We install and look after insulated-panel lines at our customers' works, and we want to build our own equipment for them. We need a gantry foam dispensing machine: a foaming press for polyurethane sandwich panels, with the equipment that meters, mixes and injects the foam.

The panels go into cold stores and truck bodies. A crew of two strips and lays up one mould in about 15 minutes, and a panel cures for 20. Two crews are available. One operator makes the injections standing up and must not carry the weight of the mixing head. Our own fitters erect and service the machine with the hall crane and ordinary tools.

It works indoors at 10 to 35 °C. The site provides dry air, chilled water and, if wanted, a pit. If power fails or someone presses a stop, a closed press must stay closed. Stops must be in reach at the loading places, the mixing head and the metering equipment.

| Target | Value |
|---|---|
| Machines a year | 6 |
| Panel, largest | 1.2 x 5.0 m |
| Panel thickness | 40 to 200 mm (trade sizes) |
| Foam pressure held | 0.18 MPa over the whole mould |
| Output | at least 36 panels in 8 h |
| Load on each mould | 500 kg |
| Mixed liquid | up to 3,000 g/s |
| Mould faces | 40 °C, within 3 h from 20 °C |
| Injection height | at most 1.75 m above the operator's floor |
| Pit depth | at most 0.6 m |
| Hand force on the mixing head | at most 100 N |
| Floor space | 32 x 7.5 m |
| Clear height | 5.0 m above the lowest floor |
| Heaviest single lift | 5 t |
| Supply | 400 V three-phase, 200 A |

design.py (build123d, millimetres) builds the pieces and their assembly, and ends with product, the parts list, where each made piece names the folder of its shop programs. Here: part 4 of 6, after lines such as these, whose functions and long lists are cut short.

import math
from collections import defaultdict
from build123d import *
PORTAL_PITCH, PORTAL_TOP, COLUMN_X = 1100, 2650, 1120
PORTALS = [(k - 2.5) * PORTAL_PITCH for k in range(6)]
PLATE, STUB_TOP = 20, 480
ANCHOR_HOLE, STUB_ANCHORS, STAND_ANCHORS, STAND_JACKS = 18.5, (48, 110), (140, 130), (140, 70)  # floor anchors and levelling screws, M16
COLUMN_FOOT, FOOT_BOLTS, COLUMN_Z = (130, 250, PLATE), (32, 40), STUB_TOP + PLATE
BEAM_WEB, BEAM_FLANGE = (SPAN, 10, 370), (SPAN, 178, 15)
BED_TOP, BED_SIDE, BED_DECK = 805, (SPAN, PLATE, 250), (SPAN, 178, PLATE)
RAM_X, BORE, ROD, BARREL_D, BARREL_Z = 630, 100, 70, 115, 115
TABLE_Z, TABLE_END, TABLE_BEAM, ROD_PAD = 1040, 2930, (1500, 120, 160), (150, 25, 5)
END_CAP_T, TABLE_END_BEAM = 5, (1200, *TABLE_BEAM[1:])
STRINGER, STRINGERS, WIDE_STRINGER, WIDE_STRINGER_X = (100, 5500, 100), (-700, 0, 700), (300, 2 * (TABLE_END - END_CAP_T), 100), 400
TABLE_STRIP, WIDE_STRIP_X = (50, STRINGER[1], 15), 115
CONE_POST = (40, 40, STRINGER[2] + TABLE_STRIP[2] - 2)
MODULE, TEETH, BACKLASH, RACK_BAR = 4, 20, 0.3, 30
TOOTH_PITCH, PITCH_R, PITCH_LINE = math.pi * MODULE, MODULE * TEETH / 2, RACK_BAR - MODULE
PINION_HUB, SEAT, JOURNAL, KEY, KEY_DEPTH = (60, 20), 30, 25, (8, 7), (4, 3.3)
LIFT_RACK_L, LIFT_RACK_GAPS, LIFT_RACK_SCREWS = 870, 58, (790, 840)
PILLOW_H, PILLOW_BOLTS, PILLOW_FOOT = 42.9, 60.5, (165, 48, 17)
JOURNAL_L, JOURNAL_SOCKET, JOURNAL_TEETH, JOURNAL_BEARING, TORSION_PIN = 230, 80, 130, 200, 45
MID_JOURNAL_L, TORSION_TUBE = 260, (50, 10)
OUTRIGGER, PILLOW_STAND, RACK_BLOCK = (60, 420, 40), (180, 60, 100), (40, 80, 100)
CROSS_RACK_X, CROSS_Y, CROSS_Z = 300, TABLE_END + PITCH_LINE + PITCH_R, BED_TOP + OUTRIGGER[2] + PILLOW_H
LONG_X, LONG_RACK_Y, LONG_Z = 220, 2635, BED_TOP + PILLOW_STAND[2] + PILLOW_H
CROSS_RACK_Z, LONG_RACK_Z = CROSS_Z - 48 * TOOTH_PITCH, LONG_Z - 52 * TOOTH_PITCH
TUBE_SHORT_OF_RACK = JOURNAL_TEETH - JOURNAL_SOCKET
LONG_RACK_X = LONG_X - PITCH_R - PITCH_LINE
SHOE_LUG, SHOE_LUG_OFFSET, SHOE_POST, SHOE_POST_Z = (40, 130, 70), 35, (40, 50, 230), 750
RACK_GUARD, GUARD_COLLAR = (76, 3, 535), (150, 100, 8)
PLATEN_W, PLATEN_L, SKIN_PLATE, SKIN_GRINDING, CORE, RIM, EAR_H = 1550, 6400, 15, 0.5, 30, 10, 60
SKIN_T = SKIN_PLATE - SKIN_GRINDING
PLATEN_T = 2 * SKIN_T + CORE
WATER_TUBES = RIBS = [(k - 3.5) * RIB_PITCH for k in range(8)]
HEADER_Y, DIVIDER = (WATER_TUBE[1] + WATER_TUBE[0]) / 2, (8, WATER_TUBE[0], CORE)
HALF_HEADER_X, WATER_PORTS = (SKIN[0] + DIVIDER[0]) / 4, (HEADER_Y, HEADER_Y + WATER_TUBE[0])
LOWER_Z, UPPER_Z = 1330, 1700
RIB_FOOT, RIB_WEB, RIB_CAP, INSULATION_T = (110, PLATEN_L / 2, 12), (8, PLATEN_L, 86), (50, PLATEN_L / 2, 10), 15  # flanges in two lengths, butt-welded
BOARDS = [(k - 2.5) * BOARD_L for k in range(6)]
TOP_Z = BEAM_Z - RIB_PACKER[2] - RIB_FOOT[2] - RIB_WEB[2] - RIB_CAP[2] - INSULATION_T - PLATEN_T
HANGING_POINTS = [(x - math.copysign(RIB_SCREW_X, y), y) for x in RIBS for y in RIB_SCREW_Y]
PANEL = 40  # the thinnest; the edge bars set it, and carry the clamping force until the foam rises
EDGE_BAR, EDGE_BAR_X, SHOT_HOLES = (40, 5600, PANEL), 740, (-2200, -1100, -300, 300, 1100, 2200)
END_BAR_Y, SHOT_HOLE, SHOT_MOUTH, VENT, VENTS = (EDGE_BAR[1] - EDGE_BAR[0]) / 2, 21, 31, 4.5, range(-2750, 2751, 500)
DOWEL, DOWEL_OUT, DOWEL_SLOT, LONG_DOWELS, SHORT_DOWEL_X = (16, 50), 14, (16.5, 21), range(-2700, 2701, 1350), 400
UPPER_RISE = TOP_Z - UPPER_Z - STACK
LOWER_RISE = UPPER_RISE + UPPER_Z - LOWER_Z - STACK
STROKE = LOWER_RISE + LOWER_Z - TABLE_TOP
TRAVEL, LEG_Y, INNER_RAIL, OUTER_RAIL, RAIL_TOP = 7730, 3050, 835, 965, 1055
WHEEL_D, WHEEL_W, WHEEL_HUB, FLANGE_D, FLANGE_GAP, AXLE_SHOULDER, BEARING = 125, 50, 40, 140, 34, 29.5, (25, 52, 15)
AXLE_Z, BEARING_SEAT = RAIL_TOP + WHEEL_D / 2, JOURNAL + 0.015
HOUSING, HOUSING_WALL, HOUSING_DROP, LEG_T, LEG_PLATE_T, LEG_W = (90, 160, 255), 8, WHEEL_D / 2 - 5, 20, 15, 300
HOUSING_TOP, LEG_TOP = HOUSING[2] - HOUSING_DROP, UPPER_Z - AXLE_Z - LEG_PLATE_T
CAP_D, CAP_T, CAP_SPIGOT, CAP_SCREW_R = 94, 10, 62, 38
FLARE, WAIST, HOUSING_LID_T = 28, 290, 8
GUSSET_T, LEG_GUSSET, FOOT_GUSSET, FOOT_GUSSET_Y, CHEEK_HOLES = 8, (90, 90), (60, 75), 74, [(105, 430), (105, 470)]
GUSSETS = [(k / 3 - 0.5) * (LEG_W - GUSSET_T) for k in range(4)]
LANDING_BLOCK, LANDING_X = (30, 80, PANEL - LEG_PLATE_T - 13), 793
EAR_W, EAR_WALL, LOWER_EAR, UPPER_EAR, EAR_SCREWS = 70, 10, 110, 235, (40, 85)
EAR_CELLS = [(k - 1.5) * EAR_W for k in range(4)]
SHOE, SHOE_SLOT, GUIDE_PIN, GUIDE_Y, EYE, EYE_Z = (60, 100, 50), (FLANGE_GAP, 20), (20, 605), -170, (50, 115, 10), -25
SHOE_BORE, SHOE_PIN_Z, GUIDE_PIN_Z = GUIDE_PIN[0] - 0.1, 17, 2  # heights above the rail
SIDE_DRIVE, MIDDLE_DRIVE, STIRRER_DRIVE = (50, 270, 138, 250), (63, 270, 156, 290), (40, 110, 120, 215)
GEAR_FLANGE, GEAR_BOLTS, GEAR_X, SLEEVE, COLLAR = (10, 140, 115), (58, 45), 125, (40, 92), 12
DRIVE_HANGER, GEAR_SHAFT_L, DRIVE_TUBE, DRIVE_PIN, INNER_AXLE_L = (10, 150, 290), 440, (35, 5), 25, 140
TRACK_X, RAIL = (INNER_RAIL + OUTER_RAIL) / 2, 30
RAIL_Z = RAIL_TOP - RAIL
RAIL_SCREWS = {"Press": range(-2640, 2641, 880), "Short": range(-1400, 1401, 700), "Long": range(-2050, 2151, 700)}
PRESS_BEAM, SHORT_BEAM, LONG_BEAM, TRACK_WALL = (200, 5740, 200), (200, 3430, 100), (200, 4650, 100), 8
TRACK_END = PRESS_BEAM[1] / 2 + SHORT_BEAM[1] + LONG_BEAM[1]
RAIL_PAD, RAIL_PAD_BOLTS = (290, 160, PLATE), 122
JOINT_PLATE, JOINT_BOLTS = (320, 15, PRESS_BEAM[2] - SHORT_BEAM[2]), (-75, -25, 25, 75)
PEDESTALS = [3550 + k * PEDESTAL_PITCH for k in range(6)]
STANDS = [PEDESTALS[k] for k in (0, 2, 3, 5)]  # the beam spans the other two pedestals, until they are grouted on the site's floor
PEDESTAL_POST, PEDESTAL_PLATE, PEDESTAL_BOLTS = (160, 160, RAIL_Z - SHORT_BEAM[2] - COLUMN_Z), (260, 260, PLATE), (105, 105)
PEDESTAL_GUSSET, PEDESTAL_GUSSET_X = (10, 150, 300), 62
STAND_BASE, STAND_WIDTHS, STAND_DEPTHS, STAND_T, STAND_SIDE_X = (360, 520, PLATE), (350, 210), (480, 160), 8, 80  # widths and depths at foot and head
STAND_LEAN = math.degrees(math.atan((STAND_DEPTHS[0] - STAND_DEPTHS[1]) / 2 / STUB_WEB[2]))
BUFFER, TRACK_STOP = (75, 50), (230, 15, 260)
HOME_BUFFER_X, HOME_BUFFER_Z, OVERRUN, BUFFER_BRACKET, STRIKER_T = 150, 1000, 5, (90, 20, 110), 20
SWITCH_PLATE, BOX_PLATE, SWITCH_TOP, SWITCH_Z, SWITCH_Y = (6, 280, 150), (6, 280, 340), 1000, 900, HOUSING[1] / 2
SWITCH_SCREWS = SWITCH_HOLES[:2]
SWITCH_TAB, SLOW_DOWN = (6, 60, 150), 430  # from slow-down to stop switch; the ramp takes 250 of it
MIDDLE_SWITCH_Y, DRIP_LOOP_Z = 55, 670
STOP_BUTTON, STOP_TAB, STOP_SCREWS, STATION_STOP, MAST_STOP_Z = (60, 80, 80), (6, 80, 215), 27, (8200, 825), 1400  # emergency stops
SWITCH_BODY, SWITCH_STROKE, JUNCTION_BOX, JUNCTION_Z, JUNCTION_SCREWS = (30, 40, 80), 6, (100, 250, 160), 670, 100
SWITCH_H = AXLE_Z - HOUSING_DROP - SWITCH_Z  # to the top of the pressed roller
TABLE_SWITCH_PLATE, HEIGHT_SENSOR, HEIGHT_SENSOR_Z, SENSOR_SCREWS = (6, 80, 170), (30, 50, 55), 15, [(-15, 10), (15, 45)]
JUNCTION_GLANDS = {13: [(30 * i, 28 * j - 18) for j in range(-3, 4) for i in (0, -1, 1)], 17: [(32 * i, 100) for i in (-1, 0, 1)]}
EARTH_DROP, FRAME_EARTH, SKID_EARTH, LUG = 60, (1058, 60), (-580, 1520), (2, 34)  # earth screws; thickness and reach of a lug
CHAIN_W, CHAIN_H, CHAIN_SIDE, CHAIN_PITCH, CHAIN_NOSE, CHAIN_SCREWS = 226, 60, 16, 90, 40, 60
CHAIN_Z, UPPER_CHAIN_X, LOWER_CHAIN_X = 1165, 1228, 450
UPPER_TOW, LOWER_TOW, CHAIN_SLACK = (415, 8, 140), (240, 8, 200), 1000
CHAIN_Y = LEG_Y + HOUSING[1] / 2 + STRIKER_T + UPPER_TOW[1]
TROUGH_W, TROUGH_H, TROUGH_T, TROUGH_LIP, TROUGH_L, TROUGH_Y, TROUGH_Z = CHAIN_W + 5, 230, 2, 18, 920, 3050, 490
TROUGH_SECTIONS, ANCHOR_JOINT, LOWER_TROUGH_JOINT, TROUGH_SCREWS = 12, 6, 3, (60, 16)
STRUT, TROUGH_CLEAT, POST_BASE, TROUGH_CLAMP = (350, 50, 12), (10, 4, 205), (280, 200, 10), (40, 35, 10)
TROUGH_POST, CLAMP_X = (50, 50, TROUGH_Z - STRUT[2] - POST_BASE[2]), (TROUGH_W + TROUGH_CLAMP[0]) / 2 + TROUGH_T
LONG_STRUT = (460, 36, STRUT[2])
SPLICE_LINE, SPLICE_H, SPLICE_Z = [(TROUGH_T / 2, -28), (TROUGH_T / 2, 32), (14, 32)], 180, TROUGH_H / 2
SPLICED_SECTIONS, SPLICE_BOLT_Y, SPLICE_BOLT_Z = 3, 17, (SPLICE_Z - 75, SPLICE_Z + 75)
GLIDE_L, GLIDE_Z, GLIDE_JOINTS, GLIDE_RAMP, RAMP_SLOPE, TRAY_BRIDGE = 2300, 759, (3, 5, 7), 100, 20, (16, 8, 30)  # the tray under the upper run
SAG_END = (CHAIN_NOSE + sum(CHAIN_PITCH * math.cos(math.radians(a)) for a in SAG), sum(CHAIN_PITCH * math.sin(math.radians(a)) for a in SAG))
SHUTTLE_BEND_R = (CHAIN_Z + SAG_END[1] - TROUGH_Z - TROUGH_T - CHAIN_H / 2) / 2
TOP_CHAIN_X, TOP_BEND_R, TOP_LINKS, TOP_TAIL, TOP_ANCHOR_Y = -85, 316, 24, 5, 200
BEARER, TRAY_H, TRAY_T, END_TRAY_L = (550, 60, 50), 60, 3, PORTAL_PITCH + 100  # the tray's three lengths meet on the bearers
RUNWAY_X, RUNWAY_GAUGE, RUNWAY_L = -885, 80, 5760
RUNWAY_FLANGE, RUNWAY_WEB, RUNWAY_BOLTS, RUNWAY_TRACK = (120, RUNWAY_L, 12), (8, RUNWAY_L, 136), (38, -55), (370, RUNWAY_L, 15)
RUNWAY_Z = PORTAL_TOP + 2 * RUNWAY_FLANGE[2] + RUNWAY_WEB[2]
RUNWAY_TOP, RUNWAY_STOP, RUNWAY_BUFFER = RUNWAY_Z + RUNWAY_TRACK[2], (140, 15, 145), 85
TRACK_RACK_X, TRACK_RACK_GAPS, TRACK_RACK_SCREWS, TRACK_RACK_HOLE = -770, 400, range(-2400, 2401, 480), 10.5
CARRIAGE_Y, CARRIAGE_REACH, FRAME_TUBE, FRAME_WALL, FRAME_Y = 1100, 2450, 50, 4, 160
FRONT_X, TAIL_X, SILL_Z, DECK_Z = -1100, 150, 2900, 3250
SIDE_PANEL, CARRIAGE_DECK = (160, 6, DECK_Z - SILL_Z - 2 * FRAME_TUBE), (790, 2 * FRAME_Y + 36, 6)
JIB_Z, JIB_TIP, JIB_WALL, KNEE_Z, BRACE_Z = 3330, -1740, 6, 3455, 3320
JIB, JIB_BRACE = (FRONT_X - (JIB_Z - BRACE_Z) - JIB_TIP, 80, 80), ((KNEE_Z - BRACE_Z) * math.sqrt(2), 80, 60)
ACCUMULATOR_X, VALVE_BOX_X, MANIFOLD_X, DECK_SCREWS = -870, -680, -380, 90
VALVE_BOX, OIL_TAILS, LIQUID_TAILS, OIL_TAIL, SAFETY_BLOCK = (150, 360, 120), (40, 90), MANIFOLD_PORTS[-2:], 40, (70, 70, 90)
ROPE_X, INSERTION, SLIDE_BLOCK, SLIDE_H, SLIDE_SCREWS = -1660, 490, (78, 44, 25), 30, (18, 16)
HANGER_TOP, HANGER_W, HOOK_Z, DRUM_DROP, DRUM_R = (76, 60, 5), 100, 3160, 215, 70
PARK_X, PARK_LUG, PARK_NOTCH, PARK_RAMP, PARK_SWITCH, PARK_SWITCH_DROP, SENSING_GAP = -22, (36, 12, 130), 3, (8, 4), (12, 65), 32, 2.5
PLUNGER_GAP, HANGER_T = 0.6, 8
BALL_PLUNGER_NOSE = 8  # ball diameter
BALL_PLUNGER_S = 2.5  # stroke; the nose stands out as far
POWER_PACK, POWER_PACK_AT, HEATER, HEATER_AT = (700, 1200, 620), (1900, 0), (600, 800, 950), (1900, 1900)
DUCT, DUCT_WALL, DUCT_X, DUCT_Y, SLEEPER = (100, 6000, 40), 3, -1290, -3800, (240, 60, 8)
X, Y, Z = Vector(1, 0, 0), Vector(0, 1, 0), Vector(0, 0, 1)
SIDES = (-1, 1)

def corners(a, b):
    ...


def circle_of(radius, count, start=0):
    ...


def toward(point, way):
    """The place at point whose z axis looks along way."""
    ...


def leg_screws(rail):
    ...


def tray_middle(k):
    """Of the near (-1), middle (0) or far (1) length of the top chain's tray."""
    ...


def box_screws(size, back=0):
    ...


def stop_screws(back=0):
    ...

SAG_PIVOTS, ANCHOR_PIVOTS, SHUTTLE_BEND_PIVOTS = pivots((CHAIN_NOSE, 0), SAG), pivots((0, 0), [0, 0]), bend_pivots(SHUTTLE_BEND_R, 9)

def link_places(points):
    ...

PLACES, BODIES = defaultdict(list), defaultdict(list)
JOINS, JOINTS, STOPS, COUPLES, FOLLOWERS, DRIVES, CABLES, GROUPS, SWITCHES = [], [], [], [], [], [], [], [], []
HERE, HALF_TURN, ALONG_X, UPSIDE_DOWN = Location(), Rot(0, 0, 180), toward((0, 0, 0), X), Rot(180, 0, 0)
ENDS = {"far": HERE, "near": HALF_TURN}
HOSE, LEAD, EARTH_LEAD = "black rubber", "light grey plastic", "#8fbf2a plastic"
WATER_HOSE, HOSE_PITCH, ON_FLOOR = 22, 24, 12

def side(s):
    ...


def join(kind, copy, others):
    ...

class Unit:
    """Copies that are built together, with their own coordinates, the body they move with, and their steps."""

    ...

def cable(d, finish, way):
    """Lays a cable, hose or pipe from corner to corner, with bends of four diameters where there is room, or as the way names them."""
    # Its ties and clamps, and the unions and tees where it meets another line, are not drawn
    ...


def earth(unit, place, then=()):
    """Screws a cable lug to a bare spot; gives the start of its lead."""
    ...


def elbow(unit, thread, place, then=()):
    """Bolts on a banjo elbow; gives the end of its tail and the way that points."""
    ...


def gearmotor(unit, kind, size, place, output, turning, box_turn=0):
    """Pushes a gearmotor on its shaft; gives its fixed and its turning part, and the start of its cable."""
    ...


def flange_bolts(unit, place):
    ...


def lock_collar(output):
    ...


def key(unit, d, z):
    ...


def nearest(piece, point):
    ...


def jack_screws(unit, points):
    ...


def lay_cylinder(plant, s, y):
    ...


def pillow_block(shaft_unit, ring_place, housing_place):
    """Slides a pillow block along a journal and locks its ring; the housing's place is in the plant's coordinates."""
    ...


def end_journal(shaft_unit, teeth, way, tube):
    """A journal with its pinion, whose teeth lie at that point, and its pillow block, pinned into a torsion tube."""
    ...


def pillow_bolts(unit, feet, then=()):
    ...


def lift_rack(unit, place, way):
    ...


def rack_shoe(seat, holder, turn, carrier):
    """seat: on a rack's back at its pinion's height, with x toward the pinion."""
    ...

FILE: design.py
def lay_table(plant, portals):
    for half, decks in ((plant, portals), (plant.at(HALF_TURN), portals[::-1])):
        reach = LONG_RACK_Y + JOURNAL_BEARING - JOURNAL_TEETH
        for y, k in ((-reach, 0), (PORTALS[2], 2), (reach, 5)):
            half.put("Pillow stand", Pos(LONG_X, y, BED_TOP), weld=decks[k]["deck"])
        for s in SIDES:
            arm = half.put("Outrigger", Pos(s * (CROSS_RACK_X + JOURNAL_BEARING - JOURNAL_TEETH), CROSS_Y, BED_TOP), weld=decks[5]["deck"])
            under = Pos(s * CROSS_RACK_X, TABLE_END + RACK_BAR / 2, BED_TOP - GUARD_COLLAR[2]) * side(s)
            guard = half.put("Rack guard", under * Pos(0, 0, -RACK_GUARD[2]), Y, weld=half.put("Guard collar", under, Y, weld=arm))
            half.put("Guard cap", under * Pos(0, 0, -RACK_GUARD[2] - RACK_GUARD[1]), Y, weld=guard)
            rack_shoe(half.at(Pos(s * CROSS_RACK_X, TABLE_END, CROSS_Z) * Rot(0, 0, 90)), "Shoe lug", side(-s), arm)
            seat = half.at(Pos(LONG_RACK_X, s * (PORTALS[-1] - (BED_DECK[1] + SHOE_POST[1]) / 2), LONG_Z))
            rack_shoe(seat, "Shoe post", HERE, nearest("Bed side", seat.place.position))
    rams = [lay_cylinder(plant, s, y) for y in PORTALS for s in SIDES]

    table, top = plant.aside("table", body="table"), TABLE_Z + TABLE_BEAM[2]
    first = table.put("Wide stringer", Pos(-WIDE_STRINGER_X, 0, top))
    beams = [table.put("Table beam", Pos(0, y, TABLE_Z), -Z, weld=first) for y in PORTALS]
    ends = [table.put("Table end beam", turn * Pos(0, TABLE_END - TABLE_BEAM[1] / 2, TABLE_Z), -Z, weld=first) for turn in ENDS.values()]
    stringers = [table.put("Table stringer", Pos(x, 0, top), weld=beams) for x in STRINGERS]
    wide = {-WIDE_STRINGER_X: first, WIDE_STRINGER_X: table.put("Wide stringer", Pos(WIDE_STRINGER_X, 0, top), weld=beams + ends)}
    beam_middle, stringer_middle = TABLE_Z + TABLE_BEAM[2] / 2, top + STRINGER[2] / 2
    for s in SIDES:
        for x, stringer in zip(STRINGERS, stringers):
            table.put("Stringer cap", toward((x, s * STRINGER[1] / 2, stringer_middle), s * Y), weld=stringer)
        for x, stringer in wide.items():
            table.put("Wide stringer cap", toward((x, s * WIDE_STRINGER[1] / 2, stringer_middle), s * Y), s * Y, weld=stringer)
        for e, beam in zip((1, -1), ends):
            table.put("Table beam cap", toward((s * TABLE_END_BEAM[0] / 2, e * (TABLE_END - TABLE_BEAM[1] / 2), beam_middle), s * X), s * X, weld=beam)
        for y, beam in zip(PORTALS, beams):
            table.put("Table beam cap", toward((s * TABLE_BEAM[0] / 2, y, beam_middle), s * X), s * X, weld=beam)
            table.put("Rod pad", Pos(s * RAM_X, y, TABLE_Z - ROD_PAD[1]), -Z, weld=beam)
        for e, beam in zip(SIDES, (beams[0], beams[-1])):
            x, y = LONG_RACK_X - RACK_BLOCK[0] / 2, PORTALS[-1] - (TABLE_BEAM[1] + RACK_BLOCK[1]) / 2
            table.put("Rack block", Pos(s * x, e * y, LONG_RACK_Z + (sum(LIFT_RACK_SCREWS) - RACK_BLOCK[2]) / 2) * side(e), -e * Y, weld=beam)
    for x, stringer in [*zip(STRINGERS, stringers), *[(x + s * WIDE_STRIP_X, wide[x]) for x in wide for s in SIDES]]:
        table.put("Table strip", Pos(x, 0, top + STRINGER[2]), glue=stringer)
    for s, beam in zip(SIDES, (beams[0], beams[-1])):
        post = table.put("Cone post", Pos(0, s * END_BAR_Y, top), weld=beam)
        table.put("Centring cone", Pos(0, s * END_BAR_Y, top + CONE_POST[2]), press=post)
    plant.fit(table, [20 * Z, -6500 * Y])
    plant.screws("Screw M16x45", [(s * RAM_X, y, TABLE_Z) for y in PORTALS for s in SIDES], body="table", travel=350)
    plant.joint("lift", "slide", "frame", (0, 0, TABLE_Z), Z, "table", range=[0, STROKE])
    push = len(rams) * math.pi * BORE**2 / 4 / 10  # newtons a bar
    # The brake is the holding valve in each cylinder's port. All twelve cylinders drive it, of which one is named
    DRIVES.append({"joint": "lift", "by": list(rams[0][:2]), "rated": round(210 * push), "peak": round(220 * push), "speed": 30, "brake": True})
    STOPS.append({"joint": "lift", "at": 0, "between": list(rams[0][1:])})

    for end, turn in ENDS.items():
        half = plant.at(turn)
        racks = [lift_rack(half, Pos(LONG_RACK_X, s * LONG_RACK_Y, LONG_RACK_Z), [-300 * s * Y, 1500 * X]) for s in SIDES]
        along = half.aside("long shaft", Pos(LONG_X, 0, LONG_Z), f"{end} long shaft")
        middle, middle_foot = along.at(toward((0, PORTALS[2], 0), Y)), Pos(0, PORTALS[2], -PILLOW_H)
        journal, meshes = middle.put("Mid journal"), []
        pillow_block(middle, HERE, along.place * middle_foot)
        for s in SIDES:
            start = PORTALS[2] + s * (MID_JOURNAL_L / 2 - JOURNAL_SOCKET)
            tube = along.put("Long torsion tube" if s > 0 else "Short torsion tube", toward((0, start, 0), s * Y), s * Y)
            along.put("Spring pin 10", toward((0, start + s * TORSION_PIN, 0), X), X, 60, press=[journal, tube])
            meshes.append(end_journal(along, (0, s * LONG_RACK_Y, 0), s * Y, tube))
        half.fit(along, [Vector(60, 0, 2), 18 * Z, 6500 * Y])
        pillow_bolts(half.at(Pos(LONG_X, 0, LONG_Z)), [foot for _, foot in meshes])
        pillow_bolts(half.at(Pos(LONG_X, 0, LONG_Z)), [middle_foot], [50 * Z, 300 * Y, 1500 * X])
        along.joint(along.body, "hinge", "frame", (0, PORTALS[2], 0), Y)
        COUPLES.append({"follows": along.body, "drive": "lift", "ratio": math.degrees(1 / PITCH_R), "between": [meshes[0][0], racks[0]]})
    for end, turn in ENDS.items():
        half = plant.at(turn)
        racks = [lift_rack(half, Pos(s * CROSS_RACK_X, TABLE_END, CROSS_RACK_Z) * Rot(0, 0, 90), Z) for s in SIDES]
        across = half.aside("cross shaft", Pos(0, CROSS_Y, CROSS_Z), f"{end} cross shaft")
        tube = across.put("Cross torsion tube", toward((TUBE_SHORT_OF_RACK - CROSS_RACK_X, 0, 0), X))
        meshes = [end_journal(across, (s * CROSS_RACK_X, 0, 0), s * X, tube) for s in SIDES]
        half.fit(across, Y)
        pillow_bolts(half.at(Pos(0, CROSS_Y, CROSS_Z)), [foot for _, foot in meshes])
        across.joint(across.body, "hinge", "frame", (0, 0, 0), -X)
        COUPLES.append({"follows": across.body, "drive": "lift", "ratio": math.degrees(1 / PITCH_R), "between": [meshes[0][0], racks[0]]})


def lay_platen(platen, kind, ear=0):
    """Welds a platen whose ports lie on its +x side; gives its back skin, its mould face and its side bars.

    The water tubes are welded along both sides to the mould face. The back skin is bedded on them in heat cement and plug-welded to each."""
    behind, (face_z, back_z) = (-Z, (SKIN_T + CORE, 0)) if ear else (Z, (0, SKIN_T + CORE))
    face = platen.put("Platen skin" if ear else "Top skin", Pos(0, 0, face_z))
    core = platen.aside("water register", Pos(0, 0, SKIN_T))  # welded all round and proved tight before the skins hide it
    turn = core.put("Return header", Pos(0, -HEADER_Y, 0), weld=face)
    divider = core.put("Header divider", Pos(0, HEADER_Y, 0))
    drain = core.put("Drain tube", Pos(0, WATER_PORTS[1], 0), weld=[face, divider])
    bars, tubes = [], []
    for s, piece, edge in ((-1, "Drain header", "Side bar"), (1, "Feed header", "Port bar")):
        header = core.put(piece, Pos(s * HALF_HEADER_X, HEADER_Y, CORE * (s < 0)) * Rot(0, 180 * (s < 0), 0), weld=[face, divider, drain])
        tubes += [core.put("Water tube", Pos(s * x, 0, 0), weld=[face, header, turn]) for x in WATER_TUBES[4:]]
        bars.append(core.put(edge, Pos(s * (PLATEN_W - RIM) / 2, 0, -SKIN_T), s * X, weld=[face, turn, header, drain]))
    platen.fit(core, behind)
    ends = [platen.put(f"{kind} end bar", Pos(0, s * (PLATEN_L - RIM) / 2, 0), s * Y, weld=[face, *bars]) for s in SIDES]
    back = platen.put("Under skin" if ear else "Hanging skin", Pos(0, 0, back_z), behind, weld=bars + ends + tubes)
    for s, bar in zip(SIDES, bars):
        for y in [a + b for a in (-LEG_Y, 0, LEG_Y) for b in EAR_CELLS if ear]:
            platen.put(f"{kind} ear", Pos(s * (PLATEN_W + ear) / 2, y, 0) * side(s), s * X, weld=bar)
    return back, face, bars


def water_tails(platen, straight=True):
    """Screws in the water fittings; gives the ends of their tails."""
    ports = [Vector(PLATEN_W / 2, y, PLATEN_T / 2) for y in WATER_PORTS]
    if straight:
        platen.screws("Hose tail", ports, X, travel=20)
        return [port + 40 * X for port in ports]
    return [elbow(platen, 22, toward(port, X) * Rot(0, 0, -90))[0] for port in ports]


def to_heater(plant, start, k):
    """From a point on the floor beyond the press to port k of the water heater."""
    x, y = HEATER_AT[0] - HEATER[0] / 2, HEATER_AT[1] - 300 + 65 * k
    lane = x - 100 - HOSE_PITCH * k
    return plant.via((lane, start.Y, start.Z), (lane, y + math.copysign(300, start.Y), start.Z), (lane, y, 130), (x, y, 130))


def lay_top_platen(plant, portals):
    top = plant.aside("top platen", Pos(0, 0, TOP_Z))
    lay_platen(top, "Top")
    tails = water_tails(top)
    for y in BOARDS:
        top.put("Insulation board", Pos(0, y, PLATEN_T) * side(y))
    for x in RIBS:
        rib, height = top.aside("rib", Pos(x, 0, PLATEN_T + INSULATION_T)), RIB_FOOT[2] + RIB_WEB[2] + RIB_CAP[2]
        web, feet, caps = rib.put("Rib web", Pos(0, 0, RIB_FOOT[2])), [], []
        for s in SIDES:
            half = rib.at(side(s) * Pos(0, RIB_FOOT[1] / 2, 0))
            feet.append(half.put("Rib foot", way=-Z, weld=[web, *feet]))
            caps.append(half.put("Rib cap", Pos(0, 0, height) * UPSIDE_DOWN, weld=[web, *caps]))
        for y, portal in zip(PORTALS, portals):
            rib.put("Rib packer", Pos(0, y, height), weld=[caps[y > 0], portal["lower"]])
        top.fit(rib)
    top.screws("Screw M10x40", [(x, y, PLATEN_T + INSULATION_T + RIB_FOOT[2]) for x, y in HANGING_POINTS], travel=46)
    plant.fit(top, [-20 * Z, -7000 * Y])
    for k, tail in enumerate(tails):
        x, y, z = COLUMN_X + 95 + 30 * k, WATER_PORTS[1] + 30 * k, TOP_Z + tail.Z
        down = plant.via((COLUMN_X - 120, y, z), (x, y, z), (x, PORTALS[-1] - 30, z), (x, PORTALS[-1] - 30, ON_FLOOR))
        cable(WATER_HOSE, HOSE, top.via(tail, tail + 60 * X) + down + to_heater(plant, down[-1][1], k))


def rail_run(unit, kind, size, y):
    beam = unit.put(f"{kind} rail beam", Pos(0, y, RAIL_Z - size[2]))
    return beam, [(f"{kind} rail", x - TRACK_X, y, RAIL_SCREWS[kind]) for x in (INNER_RAIL, OUTER_RAIL)]


def lay_rails(unit, rails):
    for piece, x, y, screws in rails:
        unit.put(piece, Pos(x, y, RAIL_Z), travel=60)
        unit.screws("Screw M10x25", [(x, y + along, RAIL_Z - TRACK_WALL) for along in screws], -Z, travel=PRESS_BEAM[2] + 30)


def rail_under(point):
    lengths = {"Press rail": PRESS_BEAM[1], "Short rail": SHORT_BEAM[1], "Long rail": LONG_BEAM[1]}
    return next(f"{piece}-{k + 1}" for piece, length in lengths.items() for k, place in enumerate(PLACES[piece])
                if abs(place.position.X - point.X) < 1 and abs(place.position.Y - point.Y) < length / 2)


def lay_stand(line, y):
    stand = line.aside("stand", Pos(0, y, 0))
    base = stand.put("Stand base")
    sides = [stand.put("Stand side", Pos(s * STAND_SIDE_X, 0, PLATE), weld=base) for s in SIDES]
    for s in SIDES:
        stand.put("Stand face", side(s) * Pos(0, STAND_DEPTHS[0] / 2, PLATE) * Rot(STAND_LEAN, 0, 0) * Pos(0, STAND_T / 2, 0), s * Y, weld=sides)
    stand.put("Stand head", Pos(0, 0, STUB_TOP - PLATE), weld=sides)
    jack_screws(stand, corners(*STAND_JACKS))
    line.fit(stand)


CROSSING_Y, UNDER_BOX = PORTALS[-1] + 110, 560
JUNCTION_X = -TRACK_X - SHORT_BEAM[0] / 2 - BOX_PLATE[0] - JUNCTION_BOX[0] / 2
FREE_GLANDS = {}


def free_gland(box, glands, d):
    """The next gland of that box that fits a cable of diameter d."""
    size = min(thickest for thickest in glands if thickest >= d)
    return next(FREE_GLANDS.setdefault((box, size), iter(glands[size])))


def to_junction(half, z, d=12):
    """Up from height z into that end's junction box."""
    x, y = free_gland(half.way(Y)[1], JUNCTION_GLANDS, d)
    return half.via((JUNCTION_X - x, LEG_Y - y, z), (JUNCTION_X - x, LEG_Y - y, JUNCTION_Z - 20))


def limit_switch(seat):
    """Screws a switch on; gives the mouth of its gland."""
    seat.put("Limit switch", way=X, travel=12)
    SWITCHES.append((seat, seat.steps[-1]["put"]))
    seat.screws("Screw M5x35", [(SWITCH_BODY[0], y, z) for y, z in SWITCH_SCREWS], X, travel=40)
    return seat.point((SWITCH_BODY[0] / 2, 0, -18))


def stop_button(seat, carrier):
    """Welds a tab to its carrier and screws an emergency stop to it; gives the start of its lead."""
    seat.put("Stop tab", way=X, weld=carrier)
    box = seat.at(Pos(STOP_BUTTON[0] / 2, 0, -STOP_BUTTON[2] / 2))
    box.put("Stop button", way=X)
    box.screws("Screw M5x16", stop_screws(STOP_TAB[0]), -X, travel=25)
    return box.via((0, 0, -20), (0, 0, -70))


def lay_table_switch(plant, deck):
    """The shuttles run only while the lowered table presses the switch; the sensor behind it tells when the stack is shut."""
    plant.put("Table switch plate", Pos(0, PORTALS[-1], BED_TOP), weld=deck)
    gland = limit_switch(plant.at(Pos(0, PORTALS[-1], TABLE_Z - SWITCH_H)))
    seat = plant.at(Pos(-TABLE_SWITCH_PLATE[0], PORTALS[-1], BED_TOP + HEIGHT_SENSOR_Z) * HALF_TURN)
    seat.put("Height sensor", way=X, travel=12)
    seat.screws("Screw M5x35", [(HEIGHT_SENSOR[0], y, z) for y, z in SENSOR_SCREWS], X, travel=40)
    for start in ([gland, gland - 42 * Z], [seat.point((HEIGHT_SENSOR[0] / 2, -HEIGHT_SENSOR[1] / 2, 15))]):
        x, _, z = start[-1]
        cable(6, LEAD, plant.via(*start, (x, CROSSING_Y, z), (x, CROSSING_Y, UNDER_BOX), (JUNCTION_X, CROSSING_Y, UNDER_BOX)) + to_junction(plant, UNDER_BOX))


def track_switches(half, run, beam, piece, t, y, row=(0,)):
    """A plate with its switches on the -x rail beam: on the inner face (t = 1) for the lower shuttles, on the outer for the upper."""
    plate = run.at(Pos(t * (SHORT_BEAM[0] / 2 + SWITCH_PLATE[0]), y, 0) * side(t))
    plate.put(piece, way=X, weld=beam)
    for along in row:
        gland = (half.place.inverse() * Pos(limit_switch(plate.at(Pos(0, along, SWITCH_Z))))).position
        low, clear = gland.Z - 30, LEG_Y + TRAVEL - SLOW_DOWN
        down = CROSSING_Y if y < LEG_Y else LEG_Y + math.copysign(JUNCTION_BOX[1] / 2 + 12, gland.Y - LEG_Y)
        along_beam = [(clear, low), (clear - 150, 935), (PEDESTALS[0], 935), (PEDESTALS[0] - 150, low)] * (y > LEG_Y)
        way = [(gland.Y, low), *along_beam, (down, low), (down, UNDER_BOX)]
        cable(6, LEAD, half.via(gland, *[(gland.X, a, z) for a, z in way]) + to_junction(half, UNDER_BOX))


def middle_switch(half, run, beam):
    """Tells that an upper shuttle's middle leg is down on its rail. The lead hangs in a drip loop, and goes to the other end's box."""
    tab = run.at(Pos(-SHORT_BEAM[0] / 2 - SWITCH_TAB[0], MIDDLE_SWITCH_Y, 0) * HALF_TURN)
    tab.put("Switch tab", way=X, weld=beam)
    x, y, z = gland = (half.place.inverse() * Pos(limit_switch(tab.at(Pos(0, 0, SWITCH_Z))))).position
    loop = half.via(gland, (x, y, DRIP_LOOP_Z), (x, y - 280, DRIP_LOOP_Z), (x, y - 380, z - 30), bend=130)
    along = half.via((x, -CROSSING_Y, z - 30), (x, -CROSSING_Y, UNDER_BOX), (-JUNCTION_X, -CROSSING_Y, UNDER_BOX))
    cable(9, LEAD, loop + along + to_junction(half.at(HALF_TURN), UNDER_BOX))


def home_buffers(run, beam):
    base = LEG_Y + HOUSING[1] / 2 - OVERRUN - BUFFER[1]
    for t in SIDES:
        run.put("Buffer bracket", Pos(t * HOME_BUFFER_X, base - BUFFER_BRACKET[1] / 2, HOME_BUFFER_Z) * side(t), t * X, weld=beam)
    for piece, y, way in (("Buffer", base, Y), ("Nut M12", base - BUFFER_BRACKET[1], -Y)):
        run.screws(piece, [(t * HOME_BUFFER_X, y, HOME_BUFFER_Z) for t in SIDES], way)


def lay_track(plant):
    """Either way, a shuttle's leading housing trips a slow-down switch and then a stop switch, which no other of its housings reaches.

    It is home, and frees the lift, only while the pairs of switches under both its end housings are pressed."""
    under, stop_y = RAIL_Z - SHORT_BEAM[2], LEG_Y + SWITCH_Y
    joint = Pos(0, (PRESS_BEAM[1] + JOINT_PLATE[1]) / 2, RAIL_Z - PRESS_BEAM[2])
    for turn in ENDS.values():
        half = plant.at(turn)
        run = half.aside("press rail beam", Pos(-TRACK_X, 0, 0))
        beam, rails = rail_run(run, "Press", PRESS_BEAM, 0)
        for y in PORTALS:
            run.put("Rail pad", Pos(0, y, BED_TOP), -Z, weld=beam)
        for t in SIDES:
            run.put("Beam end plate", side(t) * joint, t * Y, weld=beam)
            track_switches(half, run, beam, "Switch tab", t, stop_y - SLOW_DOWN)
        middle_switch(half, run, beam)
        lay_rails(run, rails)
        half.fit(run, [5 * Z, 6500 * Y])
        half.screws("Bolt M16x40", [(e * RAIL_PAD_BOLTS - TRACK_X, y, BED_TOP + PLATE) for y in PORTALS for e in SIDES], travel=350, then=[PORTAL_PITCH / 2 * Y, -1000 * X])
    for turn in ENDS.values():
        half = plant.at(turn)
        for s in SIDES:
            line = half.at(Pos(s * TRACK_X, 0, 0))
            run = line.aside("outer rail beam")
            short, rails = rail_run(run, "Short", SHORT_BEAM, (PRESS_BEAM[1] + SHORT_BEAM[1]) / 2)
            long, more = rail_run(run, "Long", LONG_BEAM, TRACK_END - LONG_BEAM[1] / 2)
            join("weld", short, long)
            for y in STANDS:
                lay_stand(line, y)
            for y in PEDESTALS:
                over = {t: short if y + t < TRACK_END - LONG_BEAM[1] else long for t in SIDES}
                post = run.put("Pedestal post", Pos(0, y, COLUMN_Z), -Z, weld=sorted(set(over.values())))
                for x, t in corners(PEDESTAL_GUSSET_X, 1):
                    run.put("Pedestal gusset", Pos(x, y + t * PEDESTAL_POST[1] / 2, under) * side(t), -Z, weld=[post, over[t]])
                run.put("Pedestal foot", Pos(0, y, STUB_TOP), -Z, weld=post)
            run.put("Track stop", Pos(0, TRACK_END + TRACK_STOP[1] / 2, under), Y, weld=long)
            run.put("Joint plate", Pos(0, JOINT_PLATE[1], 0) * joint, -Z, weld=short)
            if s > 0:
                home_buffers(run, short)
            else:
                for t, piece in zip(SIDES, ("Junction plate", "Switch plate")):
                    track_switches(half, run, short, piece, t, LEG_Y, (-SWITCH_Y, SWITCH_Y))
                    for y in (stop_y + TRAVEL - SLOW_DOWN, stop_y + TRAVEL):
                        track_switches(half, run, long, "Switch tab", t, y)
                x, y, down = -SHORT_BEAM[0] / 2 - STOP_TAB[0], STATION_STOP[0] - 120, LEG_Y + JUNCTION_BOX[1]
                lead = stop_button(run.at(Pos(x, *STATION_STOP) * HALF_TURN), long)
                cable(6, LEAD, lead + run.via((x, y, lead[-1][1].Z), (x, y, 950), (x, down, 950), (x, down, UNDER_BOX)) + to_junction(half, UNDER_BOX))
            lay_rails(run, rails + more)
            run.screws("Buffer", [(x - TRACK_X, TRACK_END, AXLE_Z) for x in (INNER_RAIL, OUTER_RAIL)], -Y)
            run.screws("Nut M12", [(x - TRACK_X, TRACK_END + TRACK_STOP[1], AXLE_Z) for x in (INNER_RAIL, OUTER_RAIL)], Y)
            line.fit(run, [5 * Z, 500 * Y, 1000 * Z])
            line.at(joint).screws("Bolt M12x30", [(x, 1.5 * JOINT_PLATE[1], JOINT_PLATE[2] / 2) for x in JOINT_BOLTS], Y, travel=40)
            line.screws("Bolt M16x40", [(a, y + b, COLUMN_Z) for y in STANDS for a, b in corners(*PEDESTAL_BOLTS)])
        box = half.at(Pos(JUNCTION_X, LEG_Y, JUNCTION_Z) * HALF_TURN)
        box.put("Junction box", way=X)
        box.screws("Screw M8x16", box_screws(JUNCTION_BOX, BOX_PLATE[0]), -X, travel=30)
    for k in range(2):
        duct = plant.aside("floor duct", Pos(DUCT_X, DUCT_Y + (k + 0.5) * DUCT[1], 0))
        channel = duct.put("Floor duct", Pos(0, 0, SLEEPER[2]))
        for y in (-2200, -1000, 600, 2200):
            duct.put("Duct sleeper", Pos(60 - SLEEPER[0] / 2, y, 0), -Z, weld=channel)
        plant.fit(duct, -X)
    far, near = plant, plant.at(HALF_TURN)
    link = plant.via((DUCT_X, LEG_Y - 100, 90), (DUCT_X, 2700, 22), (DUCT_X, -2700, 22), (DUCT_X, 100 - LEG_Y, 90))
    cable(16, HOSE, to_junction(far, 90, 16)[::-1] + link + to_junction(near, 90, 16))


def lay_plungers():
    """Each switch comes with its plunger, which the table or the wheel housings of its rail press down."""
    housings = {f"{piece}-{k + 1}": place.position for piece in ("Wheel housing", "Drive housing") for k, place in enumerate(PLACES[piece])}
    housings[f"Table beam-{len(PORTALS)}"] = PLACES["Table beam"][-1].position
    for k, (switch, step) in enumerate(SWITCHES):
        at, name = switch.place.position, f"switch {k + 1}"
        cams = [copy for copy, p in housings.items() if abs(p.X - at.X) < HOUSING[0] / 2]
        free = SWITCH_STROKE * all(abs(housings[copy].Y - at.Y) > HOUSING[1] / 2 + 9 for copy in cams)
        step.append(switch.copy("Switch plunger", Pos(0, 0, free), name))
        switch.joint(name, "slide", "frame", (SWITCH_BODY[0] / 2, 0, SWITCH_BODY[2] + 16), Z, range=[-free, SWITCH_STROKE - free])
        FOLLOWERS.append({"joint": name, "between": [step[-1], *cams], "toward": 1})


def trough_clamps(strut):
    """Two blocks on a strut hold the trough's walls between them."""
    for piece, up in (("Trough clamp", 0), ("Bolt M8x20", TROUGH_CLAMP[2])):
        for s in SIDES:
            strut.screws(piece, [(s * CLAMP_X, 0, TROUGH_Z + up)], travel=25, then=[20 * s * X, 200 * Y])


def lay_trough(half, x, first):
    trough, wall_x = half.aside("trough", Pos(x, TROUGH_Y, 0)), TROUGH_W / 2 + TROUGH_T
    spliced, struts = range(first, SPLICED_SECTIONS), {}  # the sections that the chain hangs over are bolted at their ends too
    splices = sorted({k + e for k in spliced for e in (0, 1)})
    for k in range(first, TROUGH_SECTIONS + 1):
        bracket = trough.aside("trough bracket", Pos(0, k * TROUGH_L, 0))
        struts[k] = bracket.put("Trough strut", Pos(0, 0, TROUGH_Z - STRUT[2]))
        for s in SIDES * (k not in splices):
            bracket.put("Trough cleat", Pos(s * (wall_x + TROUGH_CLEAT[0] / 2 + 0.5), 0, TROUGH_Z), weld=struts[k])
        if k % 2 or k == TROUGH_SECTIONS:
            bracket.put("Post base", way=-Z, weld=bracket.put("Trough post", Pos(0, 0, POST_BASE[2]), -Z, weld=struts[k]))
        trough.fit(bracket, -Z)
        for s in SIDES * (k < TROUGH_SECTIONS):
            trough.put("Spliced trough wall" if k in spliced else "Trough wall", Pos(0, (k + 0.5) * TROUGH_L, TROUGH_Z) * side(s))
    seats = [(k, s) for k in range(first, TROUGH_SECTIONS + 1) for s in SIDES if first <= k + s <= TROUGH_SECTIONS and k != ANCHOR_JOINT]
    trough.screws("Button screw M8x16", [(e * TROUGH_SCREWS[0], k * TROUGH_L + s * TROUGH_SCREWS[1], TROUGH_Z + TROUGH_T) for k, s in seats for e in SIDES])
    bolts = [((k + 0.5) * TROUGH_L + e * (TROUGH_L / 2 - SPLICE_BOLT_Y), TROUGH_Z + z) for k in spliced for e in SIDES for z in SPLICE_BOLT_Z]
    for k in splices:
        trough_clamps(trough.at(Pos(0, k * TROUGH_L, 0)))
    for s in SIDES * bool(bolts):
        for k in splices:
            trough.put("Splice plate", Pos(s * wall_x, k * TROUGH_L, TROUGH_Z + SPLICE_Z) * side(s), s * X, 100)
        trough.screws("Button screw M6x12", [(s * TROUGH_W / 2, y, z) for y, z in bolts], -s * X, travel=20)
        trough.screws("Nut M6", [(s * (wall_x + TROUGH_T), y, z) for y, z in bolts], s * X, travel=20)
    bridges = [trough.put("Tray bridge", Pos(0, k * TROUGH_L, TROUGH_Z), weld=struts[k]) for k in GLIDE_JOINTS]
    for s in SIDES:
        middle = trough.at(Pos(0, GLIDE_JOINTS[1] * TROUGH_L, GLIDE_Z) * side(s))
        glide = middle.put("Glide tray", Pos(0, GLIDE_L / 2, 0), weld=[bridges[1], bridges[1 + s]])
        middle.put("Tray ramp", Pos(0, GLIDE_L, 0) * Rot(-RAMP_SLOPE, 0, 0) * Pos(0, GLIDE_RAMP / 2, 0), weld=glide)
    half.fit(trough, [50 * X, 400 * Y, 1200 * Z])
    if first == 0:
        seat = half.at(Pos(x, PEDESTALS[0], 0))
        seat.put("Long strut", Pos(0, 0, TROUGH_Z - LONG_STRUT[2]), X, 500, weld=nearest("Pedestal foot", seat.place.position))
        trough_clamps(seat)


def chain_stretch(unit, piece, points, way=Z):
    """A stretch of energy chain as it is sold: links, pins and stays."""
    links = link_places(points)
    pins = [unit.copy("Chain pin", toward((x, 0, 0), X) * link) for x in (-CHAIN_W / 2 - 2.2, CHAIN_W / 2) for link in links]
    unit.step([unit.copy(piece), *pins, *[unit.copy("Chain stay", ALONG_X * link) for link in links[1::2]]], way, 80)


def lay_chain(joint, end, end_piece, end_pivots, bend, bend_piece, bend_pivots, anchor, reach, level=None):
    """An energy chain from its moving end through its bend, which goes at half speed, to its anchor.

    
    level: for an end that is lifted, the body that the upper run keeps its height with.
    Gives the way of a line that lies x off the chain's middle."""
    anchor.put("Chain anchor", travel=80)
    anchor.screws("Button screw M8x16", [(x, y, 3 - CHAIN_H / 2) for x, y in corners(*TROUGH_SCREWS)])
    chain_stretch(bend, bend_piece, bend_pivots)
    chain_stretch(end, end_piece, end_pivots, Y)
    end.screws("Screw M8x16", [(s * CHAIN_SCREWS, 8, 0) for s in SIDES], Y, travel=30)
    axis = next(j["axis"] for j in JOINTS if j["name"] == joint)
    JOINTS.append({"name": bend.body, "type": "slide", "on": "frame", "moves": bend.body, "at": list(bend.point((0, *bend_pivots[-1]))),
                   "axis": axis, "range": [r / 2 for r in reach], "lifts_off": True})
    COUPLES.append({"follows": bend.body, "drive": joint, "ratio": 0.5, "cable": True})

    def settled(x, z=0):
        return end.at(Pos(0, *end_pivots[-1]), level).via((x, CHAIN_SLACK - 150, z)) if level else []

    for x in (s * (CHAIN_W / 2 - 10) for s in SIDES):
        for z, finish in ((-19, "black plastic"), (0, "yellow plastic"), (19, "black plastic")):
            for unit, (y0, z0), (y1, z1) in ((end, end_pivots[-1], bend_pivots[0]), (anchor, ANCHOR_PIVOTS[-1], bend_pivots[-1])):
                nose = 0 if unit is end and not level else CHAIN_H / 2
                cable(20, finish, unit.via((x, y0 + nose, z0 + z)) + settled(x, z) * (unit is end) + bend.via((x, y1 - nose, z1 + z)))
    r, held = -bend_pivots[-1][1], end_pivots[2::5] if level else end_pivots[3:4]
    return lambda x: end.via(*[(x, y, z) for y, z in held]) + settled(x) + bend.via((x, r, r), (x, r, -r), bend=r)


def lay_leg(leg, level, flanged, role, turning):
    """One leg with its wheel; +x is outward. role: "idle", or the drive axle that it carries."""
    housing, towing = leg.put("Drive housing" if role == "Outer drive axle" else "Wheel housing"), flanged and role != "idle"
    if level == "Lower":
        leg.put("Lower leg plate", Pos(0, 0, HOUSING_TOP), weld=housing)
    else:
        lid, inner = leg.put("Housing lid", Pos(0, 0, HOUSING_TOP), weld=housing), HOUSING[0] / 2 - LEG_T
        plate = leg.put("Leg cheek" if role == "idle" else "Pierced leg cheek", Pos(inner + LEG_T / 2, 0, 0), weld=lid)
        for s in SIDES:
            leg.put("Foot gusset", Pos(inner, s * FOOT_GUSSET_Y, HOUSING_TOP + HOUSING_LID_T), -X, weld=[lid, plate])
        top = leg.put("Upper leg plate", Pos(0, 0, LEG_TOP), weld=plate)
        for y in GUSSETS:
            leg.put("Leg gusset", Pos(inner, y, LEG_TOP), -X, weld=[top, plate])
        leg.put("Landing block", Pos(LANDING_X - OUTER_RAIL, 0, LEG_TOP - LANDING_BLOCK[2]), -Z, 100, weld=top)
    if towing:
        leg.put("Guide eye", Pos(0, 0, EYE_Z), -Y, weld=housing)
        striker = leg.put("Striker", Pos(0, (HOUSING[1] + STRIKER_T) / 2, 0) * side(level == "Upper"), Y, weld=housing)
        if level == "Upper":
            leg.put("Upper tow plate", Pos(UPPER_CHAIN_X - OUTER_RAIL, CHAIN_Y - LEG_Y, CHAIN_Z - AXLE_Z), Y, weld=striker)
    wheel_copy = leg.put("Flanged wheel" if flanged else "Plain wheel", ALONG_X, -Z, body=turning)
    spindle = leg.aside("axle", toward((0, 0, 0), -X if role == "Inner drive axle" else X), turning)
    axle_copy = spindle.put("Idle axle" if role == "idle" else role)
    key(spindle, SEAT, 0)
    leg.fit(spindle, X)
    for s in SIDES:
        seat = leg.at(side(s) * toward((HOUSING[0] / 2, 0, 0), X))
        cap = seat.aside("bearing cap")
        shell = cap.put("Bearing cap")
        rings = [cap.copy("Bearing outer ring", Pos(0, 0, -BEARING[2])), cap.copy("Bearing inner ring", Pos(0, 0, -BEARING[2]), turning)]
        cap.step(rings, -Z, 30)
        join("press", rings[0], shell)
        join("press", rings[1], axle_copy)
        seat.fit(cap)
        seat.screws("Sunk screw M6x16", [(x, y, CAP_T) for x, y in circle_of(CAP_SCREW_R, 3, 90)], travel=20)
    return wheel_copy, axle_copy


def lay_mould(mould, face, shot_y):
    """Four edge bars on their dowels, ready for a shot at shot_y."""
    along, across = [(0, y) for y in LONG_DOWELS], [(s * SHORT_DOWEL_X, 0) for s in SIDES]
    for piece, x, y, dowels in (("Long edge bar", -EDGE_BAR_X, 0, along), ("Vent edge bar", EDGE_BAR_X, 0, along), *[("Short edge bar", 0, s * END_BAR_Y, across) for s in SIDES]):
        edge = mould.aside("edge bar", Pos(x, y, 0))
        bar = edge.put(piece, rests=face)
        for a, b in dowels:
            edge.put("Dowel", Pos(a, b, -DOWEL_OUT), -Z, 50, press=bar)
        if piece == "Short edge bar":
            edge.put("Centring cone", Pos(0, 0, PANEL), travel=50, press=bar)
        for hole in SHOT_HOLES * (piece == "Long edge bar"):
            edge.put("Bung", toward((EDGE_BAR[0] / 2, END_BAR_Y if hole == shot_y else hole, PANEL / 2), -X), -X, 50, press=bar)
        mould.fit(edge)

def lay_shuttle(half, name, level, out, other):
    """A shuttle whose drive end looks toward +y; other: the shuttle of its level that must make way."""
    upper, home = level == "Upper", Pos(0, TRAVEL * out, 0)
    rail_x, z, chain_x = (OUTER_RAIL, UPPER_Z, UPPER_CHAIN_X) if upper else (INNER_RAIL, LOWER_Z, LOWER_CHAIN_X)
    shuttle = half.aside("shuttle", home, f"{name} shuttle")
    platen = shuttle.at(Pos(0, 0, z))
    under, face, bars = lay_platen(platen, level, UPPER_EAR if upper else LOWER_EAR)
    for s, bar in zip(SIDES * upper, bars):
        platen.put("Cable bush", toward((s * PLATEN_W / 2, LEG_Y + EAR_CELLS[-1], PLATEN_T / 2), s * X), s * X, press=bar)
    axle_line, leads = shuttle.aside("driven axle", Pos(0, LEG_Y, AXLE_Z)), []
    if not upper:
        shuttle.put("Drive hanger", Pos(-GEAR_X - DRIVE_HANGER[0] / 2, LEG_Y, AXLE_Z), -Z, weld=under)
        shuttle.put("Lower tow plate", Pos(chain_x, CHAIN_Y, CHAIN_Z), -Z, weld=under)
        middle, lying = axle_line.at(ALONG_X, f"{name} drive"), Pos(-GEAR_X, 0, 0) * Rot(-90, 0, 0)
        gear_shaft = middle.put("Gearbox shaft")
        key(middle, JOURNAL, 0)
        drive, lead = gearmotor(axle_line, "Middle", MIDDLE_DRIVE, lying, ALONG_X, middle.body, -90)
        lock_collar(middle)
        leads.append(lead + shuttle.via((chain_x - 60, CHAIN_Y + 110, 1290), (chain_x - 60, CHAIN_Y + 60, CHAIN_Z - 6)))
    tails = water_tails(platen, upper)
    for k, (y, s) in enumerate((y, s) for y in (LEG_Y, 0, -LEG_Y) for s in SIDES):
        driven, place = y > 0, Pos(s * rail_x, y, AXLE_Z) * side(s)
        shared = driven and not upper
        leg, turning = shuttle.aside("leg", place), f"{name} drive" if shared else f"{name} wheel {k + 1}"
        wheel_copy, axle_copy = lay_leg(leg, level, s > 0, "Inner drive axle" if shared else "Outer drive axle" if driven else "idle", turning)
        if shared:
            tube = axle_line.put("Drive tube", toward((s * (GEAR_SHAFT_L / 2 - 2 * DRIVE_PIN), 0, 0), s * X), s * X, body=turning)
            axle_line.fit(leg, s * X)
            for x, inner in ((GEAR_SHAFT_L / 2 - DRIVE_PIN, gear_shaft), (rail_x - INNER_AXLE_L + DRIVE_PIN, axle_copy)):
                axle_line.put("Spring pin 8", toward((s * x, 0, 0), Y), -Y, 50, turning, press=[inner, tube])
            if s < 0:
                continue
            shuttle.fit(axle_line, -Z, 400)
            flange_bolts(shuttle.at(Pos(0, LEG_Y, AXLE_Z)), lying)
        else:
            shuttle.fit(leg, -Z)
        for e in SIDES if shared else [s]:
            seat = shuttle.at(Pos(e * rail_x, y, z - LEG_PLATE_T) * side(e))
            seat.screws("Screw M10x25", [(a, b, 0) for a, b in leg_screws(rail_x)], -Z, travel=30)
        if driven and upper:
            flange, output = Pos(HOUSING[0] / 2, 0, 0), toward((HOUSING[0] / 2 + GEAR_X, 0, 0), X)
            key(shuttle.at(place * output, turning), JOURNAL, 0)
            drive, lead = gearmotor(shuttle.at(place), "Side", SIDE_DRIVE, flange, output, turning)
            flange_bolts(shuttle.at(place), flange)
            lock_collar(shuttle.at(place * output, turning))
            way_y, way_z, x = LEG_Y + EAR_CELLS[-1], z + PLATEN_T / 2, chain_x + 40 + 25 * s
            across = shuttle.via((-1229, way_y + 70, 1325), (-1110, way_y + 70, 1325), (-1100, way_y + 50, way_z), (-1050, way_y, way_z), (1090, way_y, way_z), (1110, way_y, 1330), bend=70)
            leads.append(lead + across * (s < 0) + shuttle.via((x, CHAIN_Y + 50, 1290), (x, CHAIN_Y + 60, CHAIN_Z - 6)))
        shuttle.joint(turning, "hinge", shuttle.body, (s * rail_x, y, AXLE_Z), X)
        COUPLES.append({"follows": turning, "drive": name, "friction": True, "between": [wheel_copy, rail_under(leg.place.position)]})

    guide = half.aside("guide", home * Pos(rail_x, LEG_Y + GUIDE_Y, RAIL_TOP), f"{name} guide")
    shoe = guide.put("Guide shoe", Pos(0, 0, -SHOE_SLOT[1]))
    guide.put("Spring pin 6", toward((0, 0, SHOE_PIN_Z), X), X, 70, press=[shoe, guide.put("Guide pin", Pos(0, 0, GUIDE_PIN_Z), press=shoe)])
    shuttle.fit(guide, -Z, 700)
    bond_z = CHAIN_Z + (-EARTH_DROP if upper else EARTH_DROP)
    bond = earth(shuttle, toward((chain_x, CHAIN_Y, bond_z), Y)) + shuttle.via((chain_x + 85, CHAIN_Y + 50, bond_z), (chain_x + 85, CHAIN_Y + 80, CHAIN_Z - 12))
    half.fit(shuttle, [1000 * Z] if out else [12 * Z, TRAVEL * Y, 1000 * Z])
    reach = [-TRAVEL, 0] if out else [0, TRAVEL]
    guide.joint(name, "slide", "frame", (0, 0, 0), Y, guide.body, range=reach, lifts_off=True, **({"after": {other: TRAVEL}} if out else {}))
    guide.joint(f"{name} rise", "slide", guide.body, (0, 0, 50), Z, shuttle.body, range=[0, UPPER_RISE if upper else LOWER_RISE], lifts_off=True)
    # It creeps up to the stop switch at 25 mm/s, and stands 5 after it.
    # An upper shuttle has two motors of half that, of which one is named
    DRIVES.append({"joint": name, "by": drive, "rated": 2050, "peak": 3000, "speed": 250, "brake": True})

    bend_y = CHAIN_Y + SAG_END[0] + TRAVEL / 2 + CHAIN_SLACK + CHAIN_PITCH + TRAVEL * out / 2
    low, near_end = TROUGH_Z + TROUGH_T + CHAIN_H / 2, name.startswith("near")
    line = lay_chain(name, half.at(home * Pos(chain_x, CHAIN_Y, CHAIN_Z), shuttle.body), "Shuttle chain", SAG_PIVOTS,
                     half.at(Pos(chain_x, bend_y, low + SHUTTLE_BEND_R), f"{name} chain bend"), "Shuttle chain bend", SHUTTLE_BEND_PIVOTS,
                     half.at(Pos(chain_x, TROUGH_Y + ANCHOR_JOINT * TROUGH_L, low)), reach, guide.body)

    def to_press(x, y):
        """From the chain's anchor to y: along the upper shuttle's trough, or down from the lower one's and along the floor."""
        mouth = TROUGH_Y + LOWER_TROUGH_JOINT * TROUGH_L - 200
        return half.via((chain_x + x, y, low)) if upper else half.via((chain_x + x, mouth, low), (chain_x + x, mouth, ON_FLOOR), (chain_x + x, y, ON_FLOOR))

    for k, lead in enumerate([*leads, bond]):
        x, y = (half.place.inverse() * Pos(lead[-1][1])).position.X - chain_x, CROSSING_Y + 15 * k
        last = half.via((JUNCTION_X, y, low)) if upper else half.via((chain_x + x, y, low + 15), (JUNCTION_X, y, low + 15))
        cable(*((6, EARTH_LEAD) if lead is bond else (12, LEAD)), lead + line(x) + to_press(x, y) + last + to_junction(half, low))
    for k, tail in enumerate(tails):
        x, y, drop = (-65 + 35 * k if upper else 50 - 35 * k), CROSSING_Y + 50 + HOSE_PITCH * k, 560 + HOSE_PITCH * k
        lane, over = 1028 + HOSE_PITCH * k if upper else 770, 1226 + HOSE_PITCH * k
        past_leg = [(lane, tail.Y, z + tail.Z), (lane, tail.Y, over)] if upper else [(tail.X - 16, tail.Y, over)]
        start = platen.via(tail) + shuttle.via(*past_leg, (lane, CHAIN_Y + 55, over), (chain_x + x, CHAIN_Y + 55, over + 60), (chain_x + x, CHAIN_Y + 65, CHAIN_Z - 8))
        floor = to_press(x, y) + half.via((drop, y, low), (drop, y, ON_FLOOR)) if upper else to_press(x, y + 2 * HOSE_PITCH)
        cable(WATER_HOSE, HOSE, start + line(x) + floor + to_heater(Unit("plant"), floor[-1][1], 2 + k + 2 * (not upper) + 4 * near_end))
    if out:
        mould = Unit("plant", Pos(platen.point(PLATEN_T * Z)), shuttle.body, half.steps)
        lay_mould(mould, face, CARRIAGE_Y if upper else SHOT_HOLES[-1])
    return lambda piece: [copy for copy in BODIES[shuttle.body] if copy.startswith(piece + "-")]


def lay_shuttles(plant):
    for turn in ENDS.values():
        lay_trough(plant.at(turn), UPPER_CHAIN_X, 0)
        lay_trough(plant.at(turn), LOWER_CHAIN_X, LOWER_TROUGH_JOINT)
    for low_end, high_end, out in (("far", "near", False), ("near", "far", True)):
        low = lay_shuttle(plant.at(ENDS[low_end]), f"{low_end} lower", "Lower", out, f"{high_end} lower")
        high = lay_shuttle(plant.at(ENDS[high_end]), f"{high_end} upper", "Upper", out, f"{low_end} upper")
        FOLLOWERS.append({"joint": f"{low_end} lower rise", "between": [low("Under skin")[0], "Table strip-3", "Table stringer-3", "Table beam-3", "Rod pad-3", "Piston rod-3"], "toward": -1})
        # The upper shuttle lands on the lower one's edge bars; where there are none, its blocks land on the ears
        lands = [*high("Under skin"), *low("Long edge bar"), *low("Platen skin"), *low("Under skin"), low("Water tube")[0]] if out else [high("Landing block")[2], *low("Lower ear")[5::12]]
        FOLLOWERS.append({"joint": f"{high_end} upper rise", "between": lands, "toward": -1})


def lay_runway(plant, portals):
    runway = plant.aside("runway", Pos(RUNWAY_X, 0, 0))
    track = runway.put("Runway track", Pos(0, 0, RUNWAY_Z))
    rack_copy = runway.put("Track rack", Location(Plane((TRACK_RACK_X - RUNWAY_X, -TRACK_RACK_GAPS * TOOTH_PITCH / 2, RUNWAY_TOP), x_dir=Z, z_dir=Y)))
    runway.screws("Screw M8x25", [(TRACK_RACK_X - RUNWAY_X, y, RUNWAY_Z) for y in TRACK_RACK_SCREWS], -Z)
    for s in SIDES:
        beam = runway.aside("runway beam", Pos(s * RUNWAY_GAUGE, 0, PORTAL_TOP))
        web = beam.put("Runway web", Pos(0, 0, RUNWAY_FLANGE[2]), weld=beam.put("Runway foot"))
        beam.put("Runway cap", Pos(0, 0, RUNWAY_FLANGE[2] + RUNWAY_WEB[2]), weld=[web, track])
        runway.fit(beam, -Z)
    plant.fit(runway)
    plant.screws("Bolt M12x30", [(RUNWAY_X + a + b, y + RUNWAY_BOLTS[1], PORTAL_TOP - BEAM_FLANGE[2]) for y in PORTALS for a, b in corners(RUNWAY_GAUGE, RUNWAY_BOLTS[0])], -Z)
    bearers = [plant.put("Tray bearer", Pos(TOP_CHAIN_X, y, PORTAL_TOP), weld=portal["top"]) for y, portal in zip(PORTALS[:4], portals)]
    for k, piece in enumerate(("Chain tray", "Middle tray", "Anchor tray")):
        plant.put(piece, Pos(TOP_CHAIN_X, tray_middle(k - 1), PORTAL_TOP + BEARER[2]), weld=bearers[k:k + 2])
    return rack_copy


def lay_park(carriage, jib, notched):
    """The detent and the switch of the drawn-back trolley; gives the detent's ball."""
    park, edge, outside = carriage.at(Pos(ROPE_X + PARK_X, 0, JIB_Z - SLIDE_H - HANGER_TOP[2] / 2)), HANGER_TOP[1] / 2, JIB[1] / 2 + PARK_LUG[1]
    park.put("Park lug", Pos(0, outside - PARK_LUG[1] / 2, 0), Y, weld=jib)
    seated = edge - PARK_NOTCH + BALL_PLUNGER_NOSE / 2 * math.sqrt(2)
    pressed = seated - BALL_PLUNGER_NOSE / 2 + BALL_PLUNGER_S - edge - PLUNGER_GAP
    nose = toward((0, edge + PLUNGER_GAP, 0), -Y)
    ball = park.copy("Plunger ball", nose * Pos(0, 0, -pressed), "detent ball")
    park.step([park.copy("Ball plunger", nose), ball], Y, 40)
    park.joint("detent ball", "slide", "carriage", (0, seated, 0), Y, range=[-pressed, BALL_PLUNGER_S - pressed])
    FOLLOWERS.append({"joint": "detent ball", "between": [ball, notched], "toward": -1})
    switch, end = park.at(Pos(0, 0, -PARK_SWITCH_DROP)), HANGER_T / 2 + SENSING_GAP + PARK_SWITCH[1]
    switch.screws("Thin nut M12x1", [(0, JIB[1] / 2, 0)], -Y, travel=10, then=[-100 * X])
    for piece, y in (("Park switch", end), ("Thin nut M12x1", outside)):
        switch.screws(piece, [(0, y, 0)], Y)
    top, lane = DECK_Z + CARRIAGE_DECK[2] + VALVE_BOX[2], JIB[1] / 2 + 20
    cable(5, LEAD, switch.via((0, end, 0), (0, end + 30, 0), (60, lane, 110)) + carriage.via((-1030, lane, top), (-950, 130, top + 80), (VALVE_BOX_X, 130, top + 80), (VALVE_BOX_X, 130, top)))
    return ball
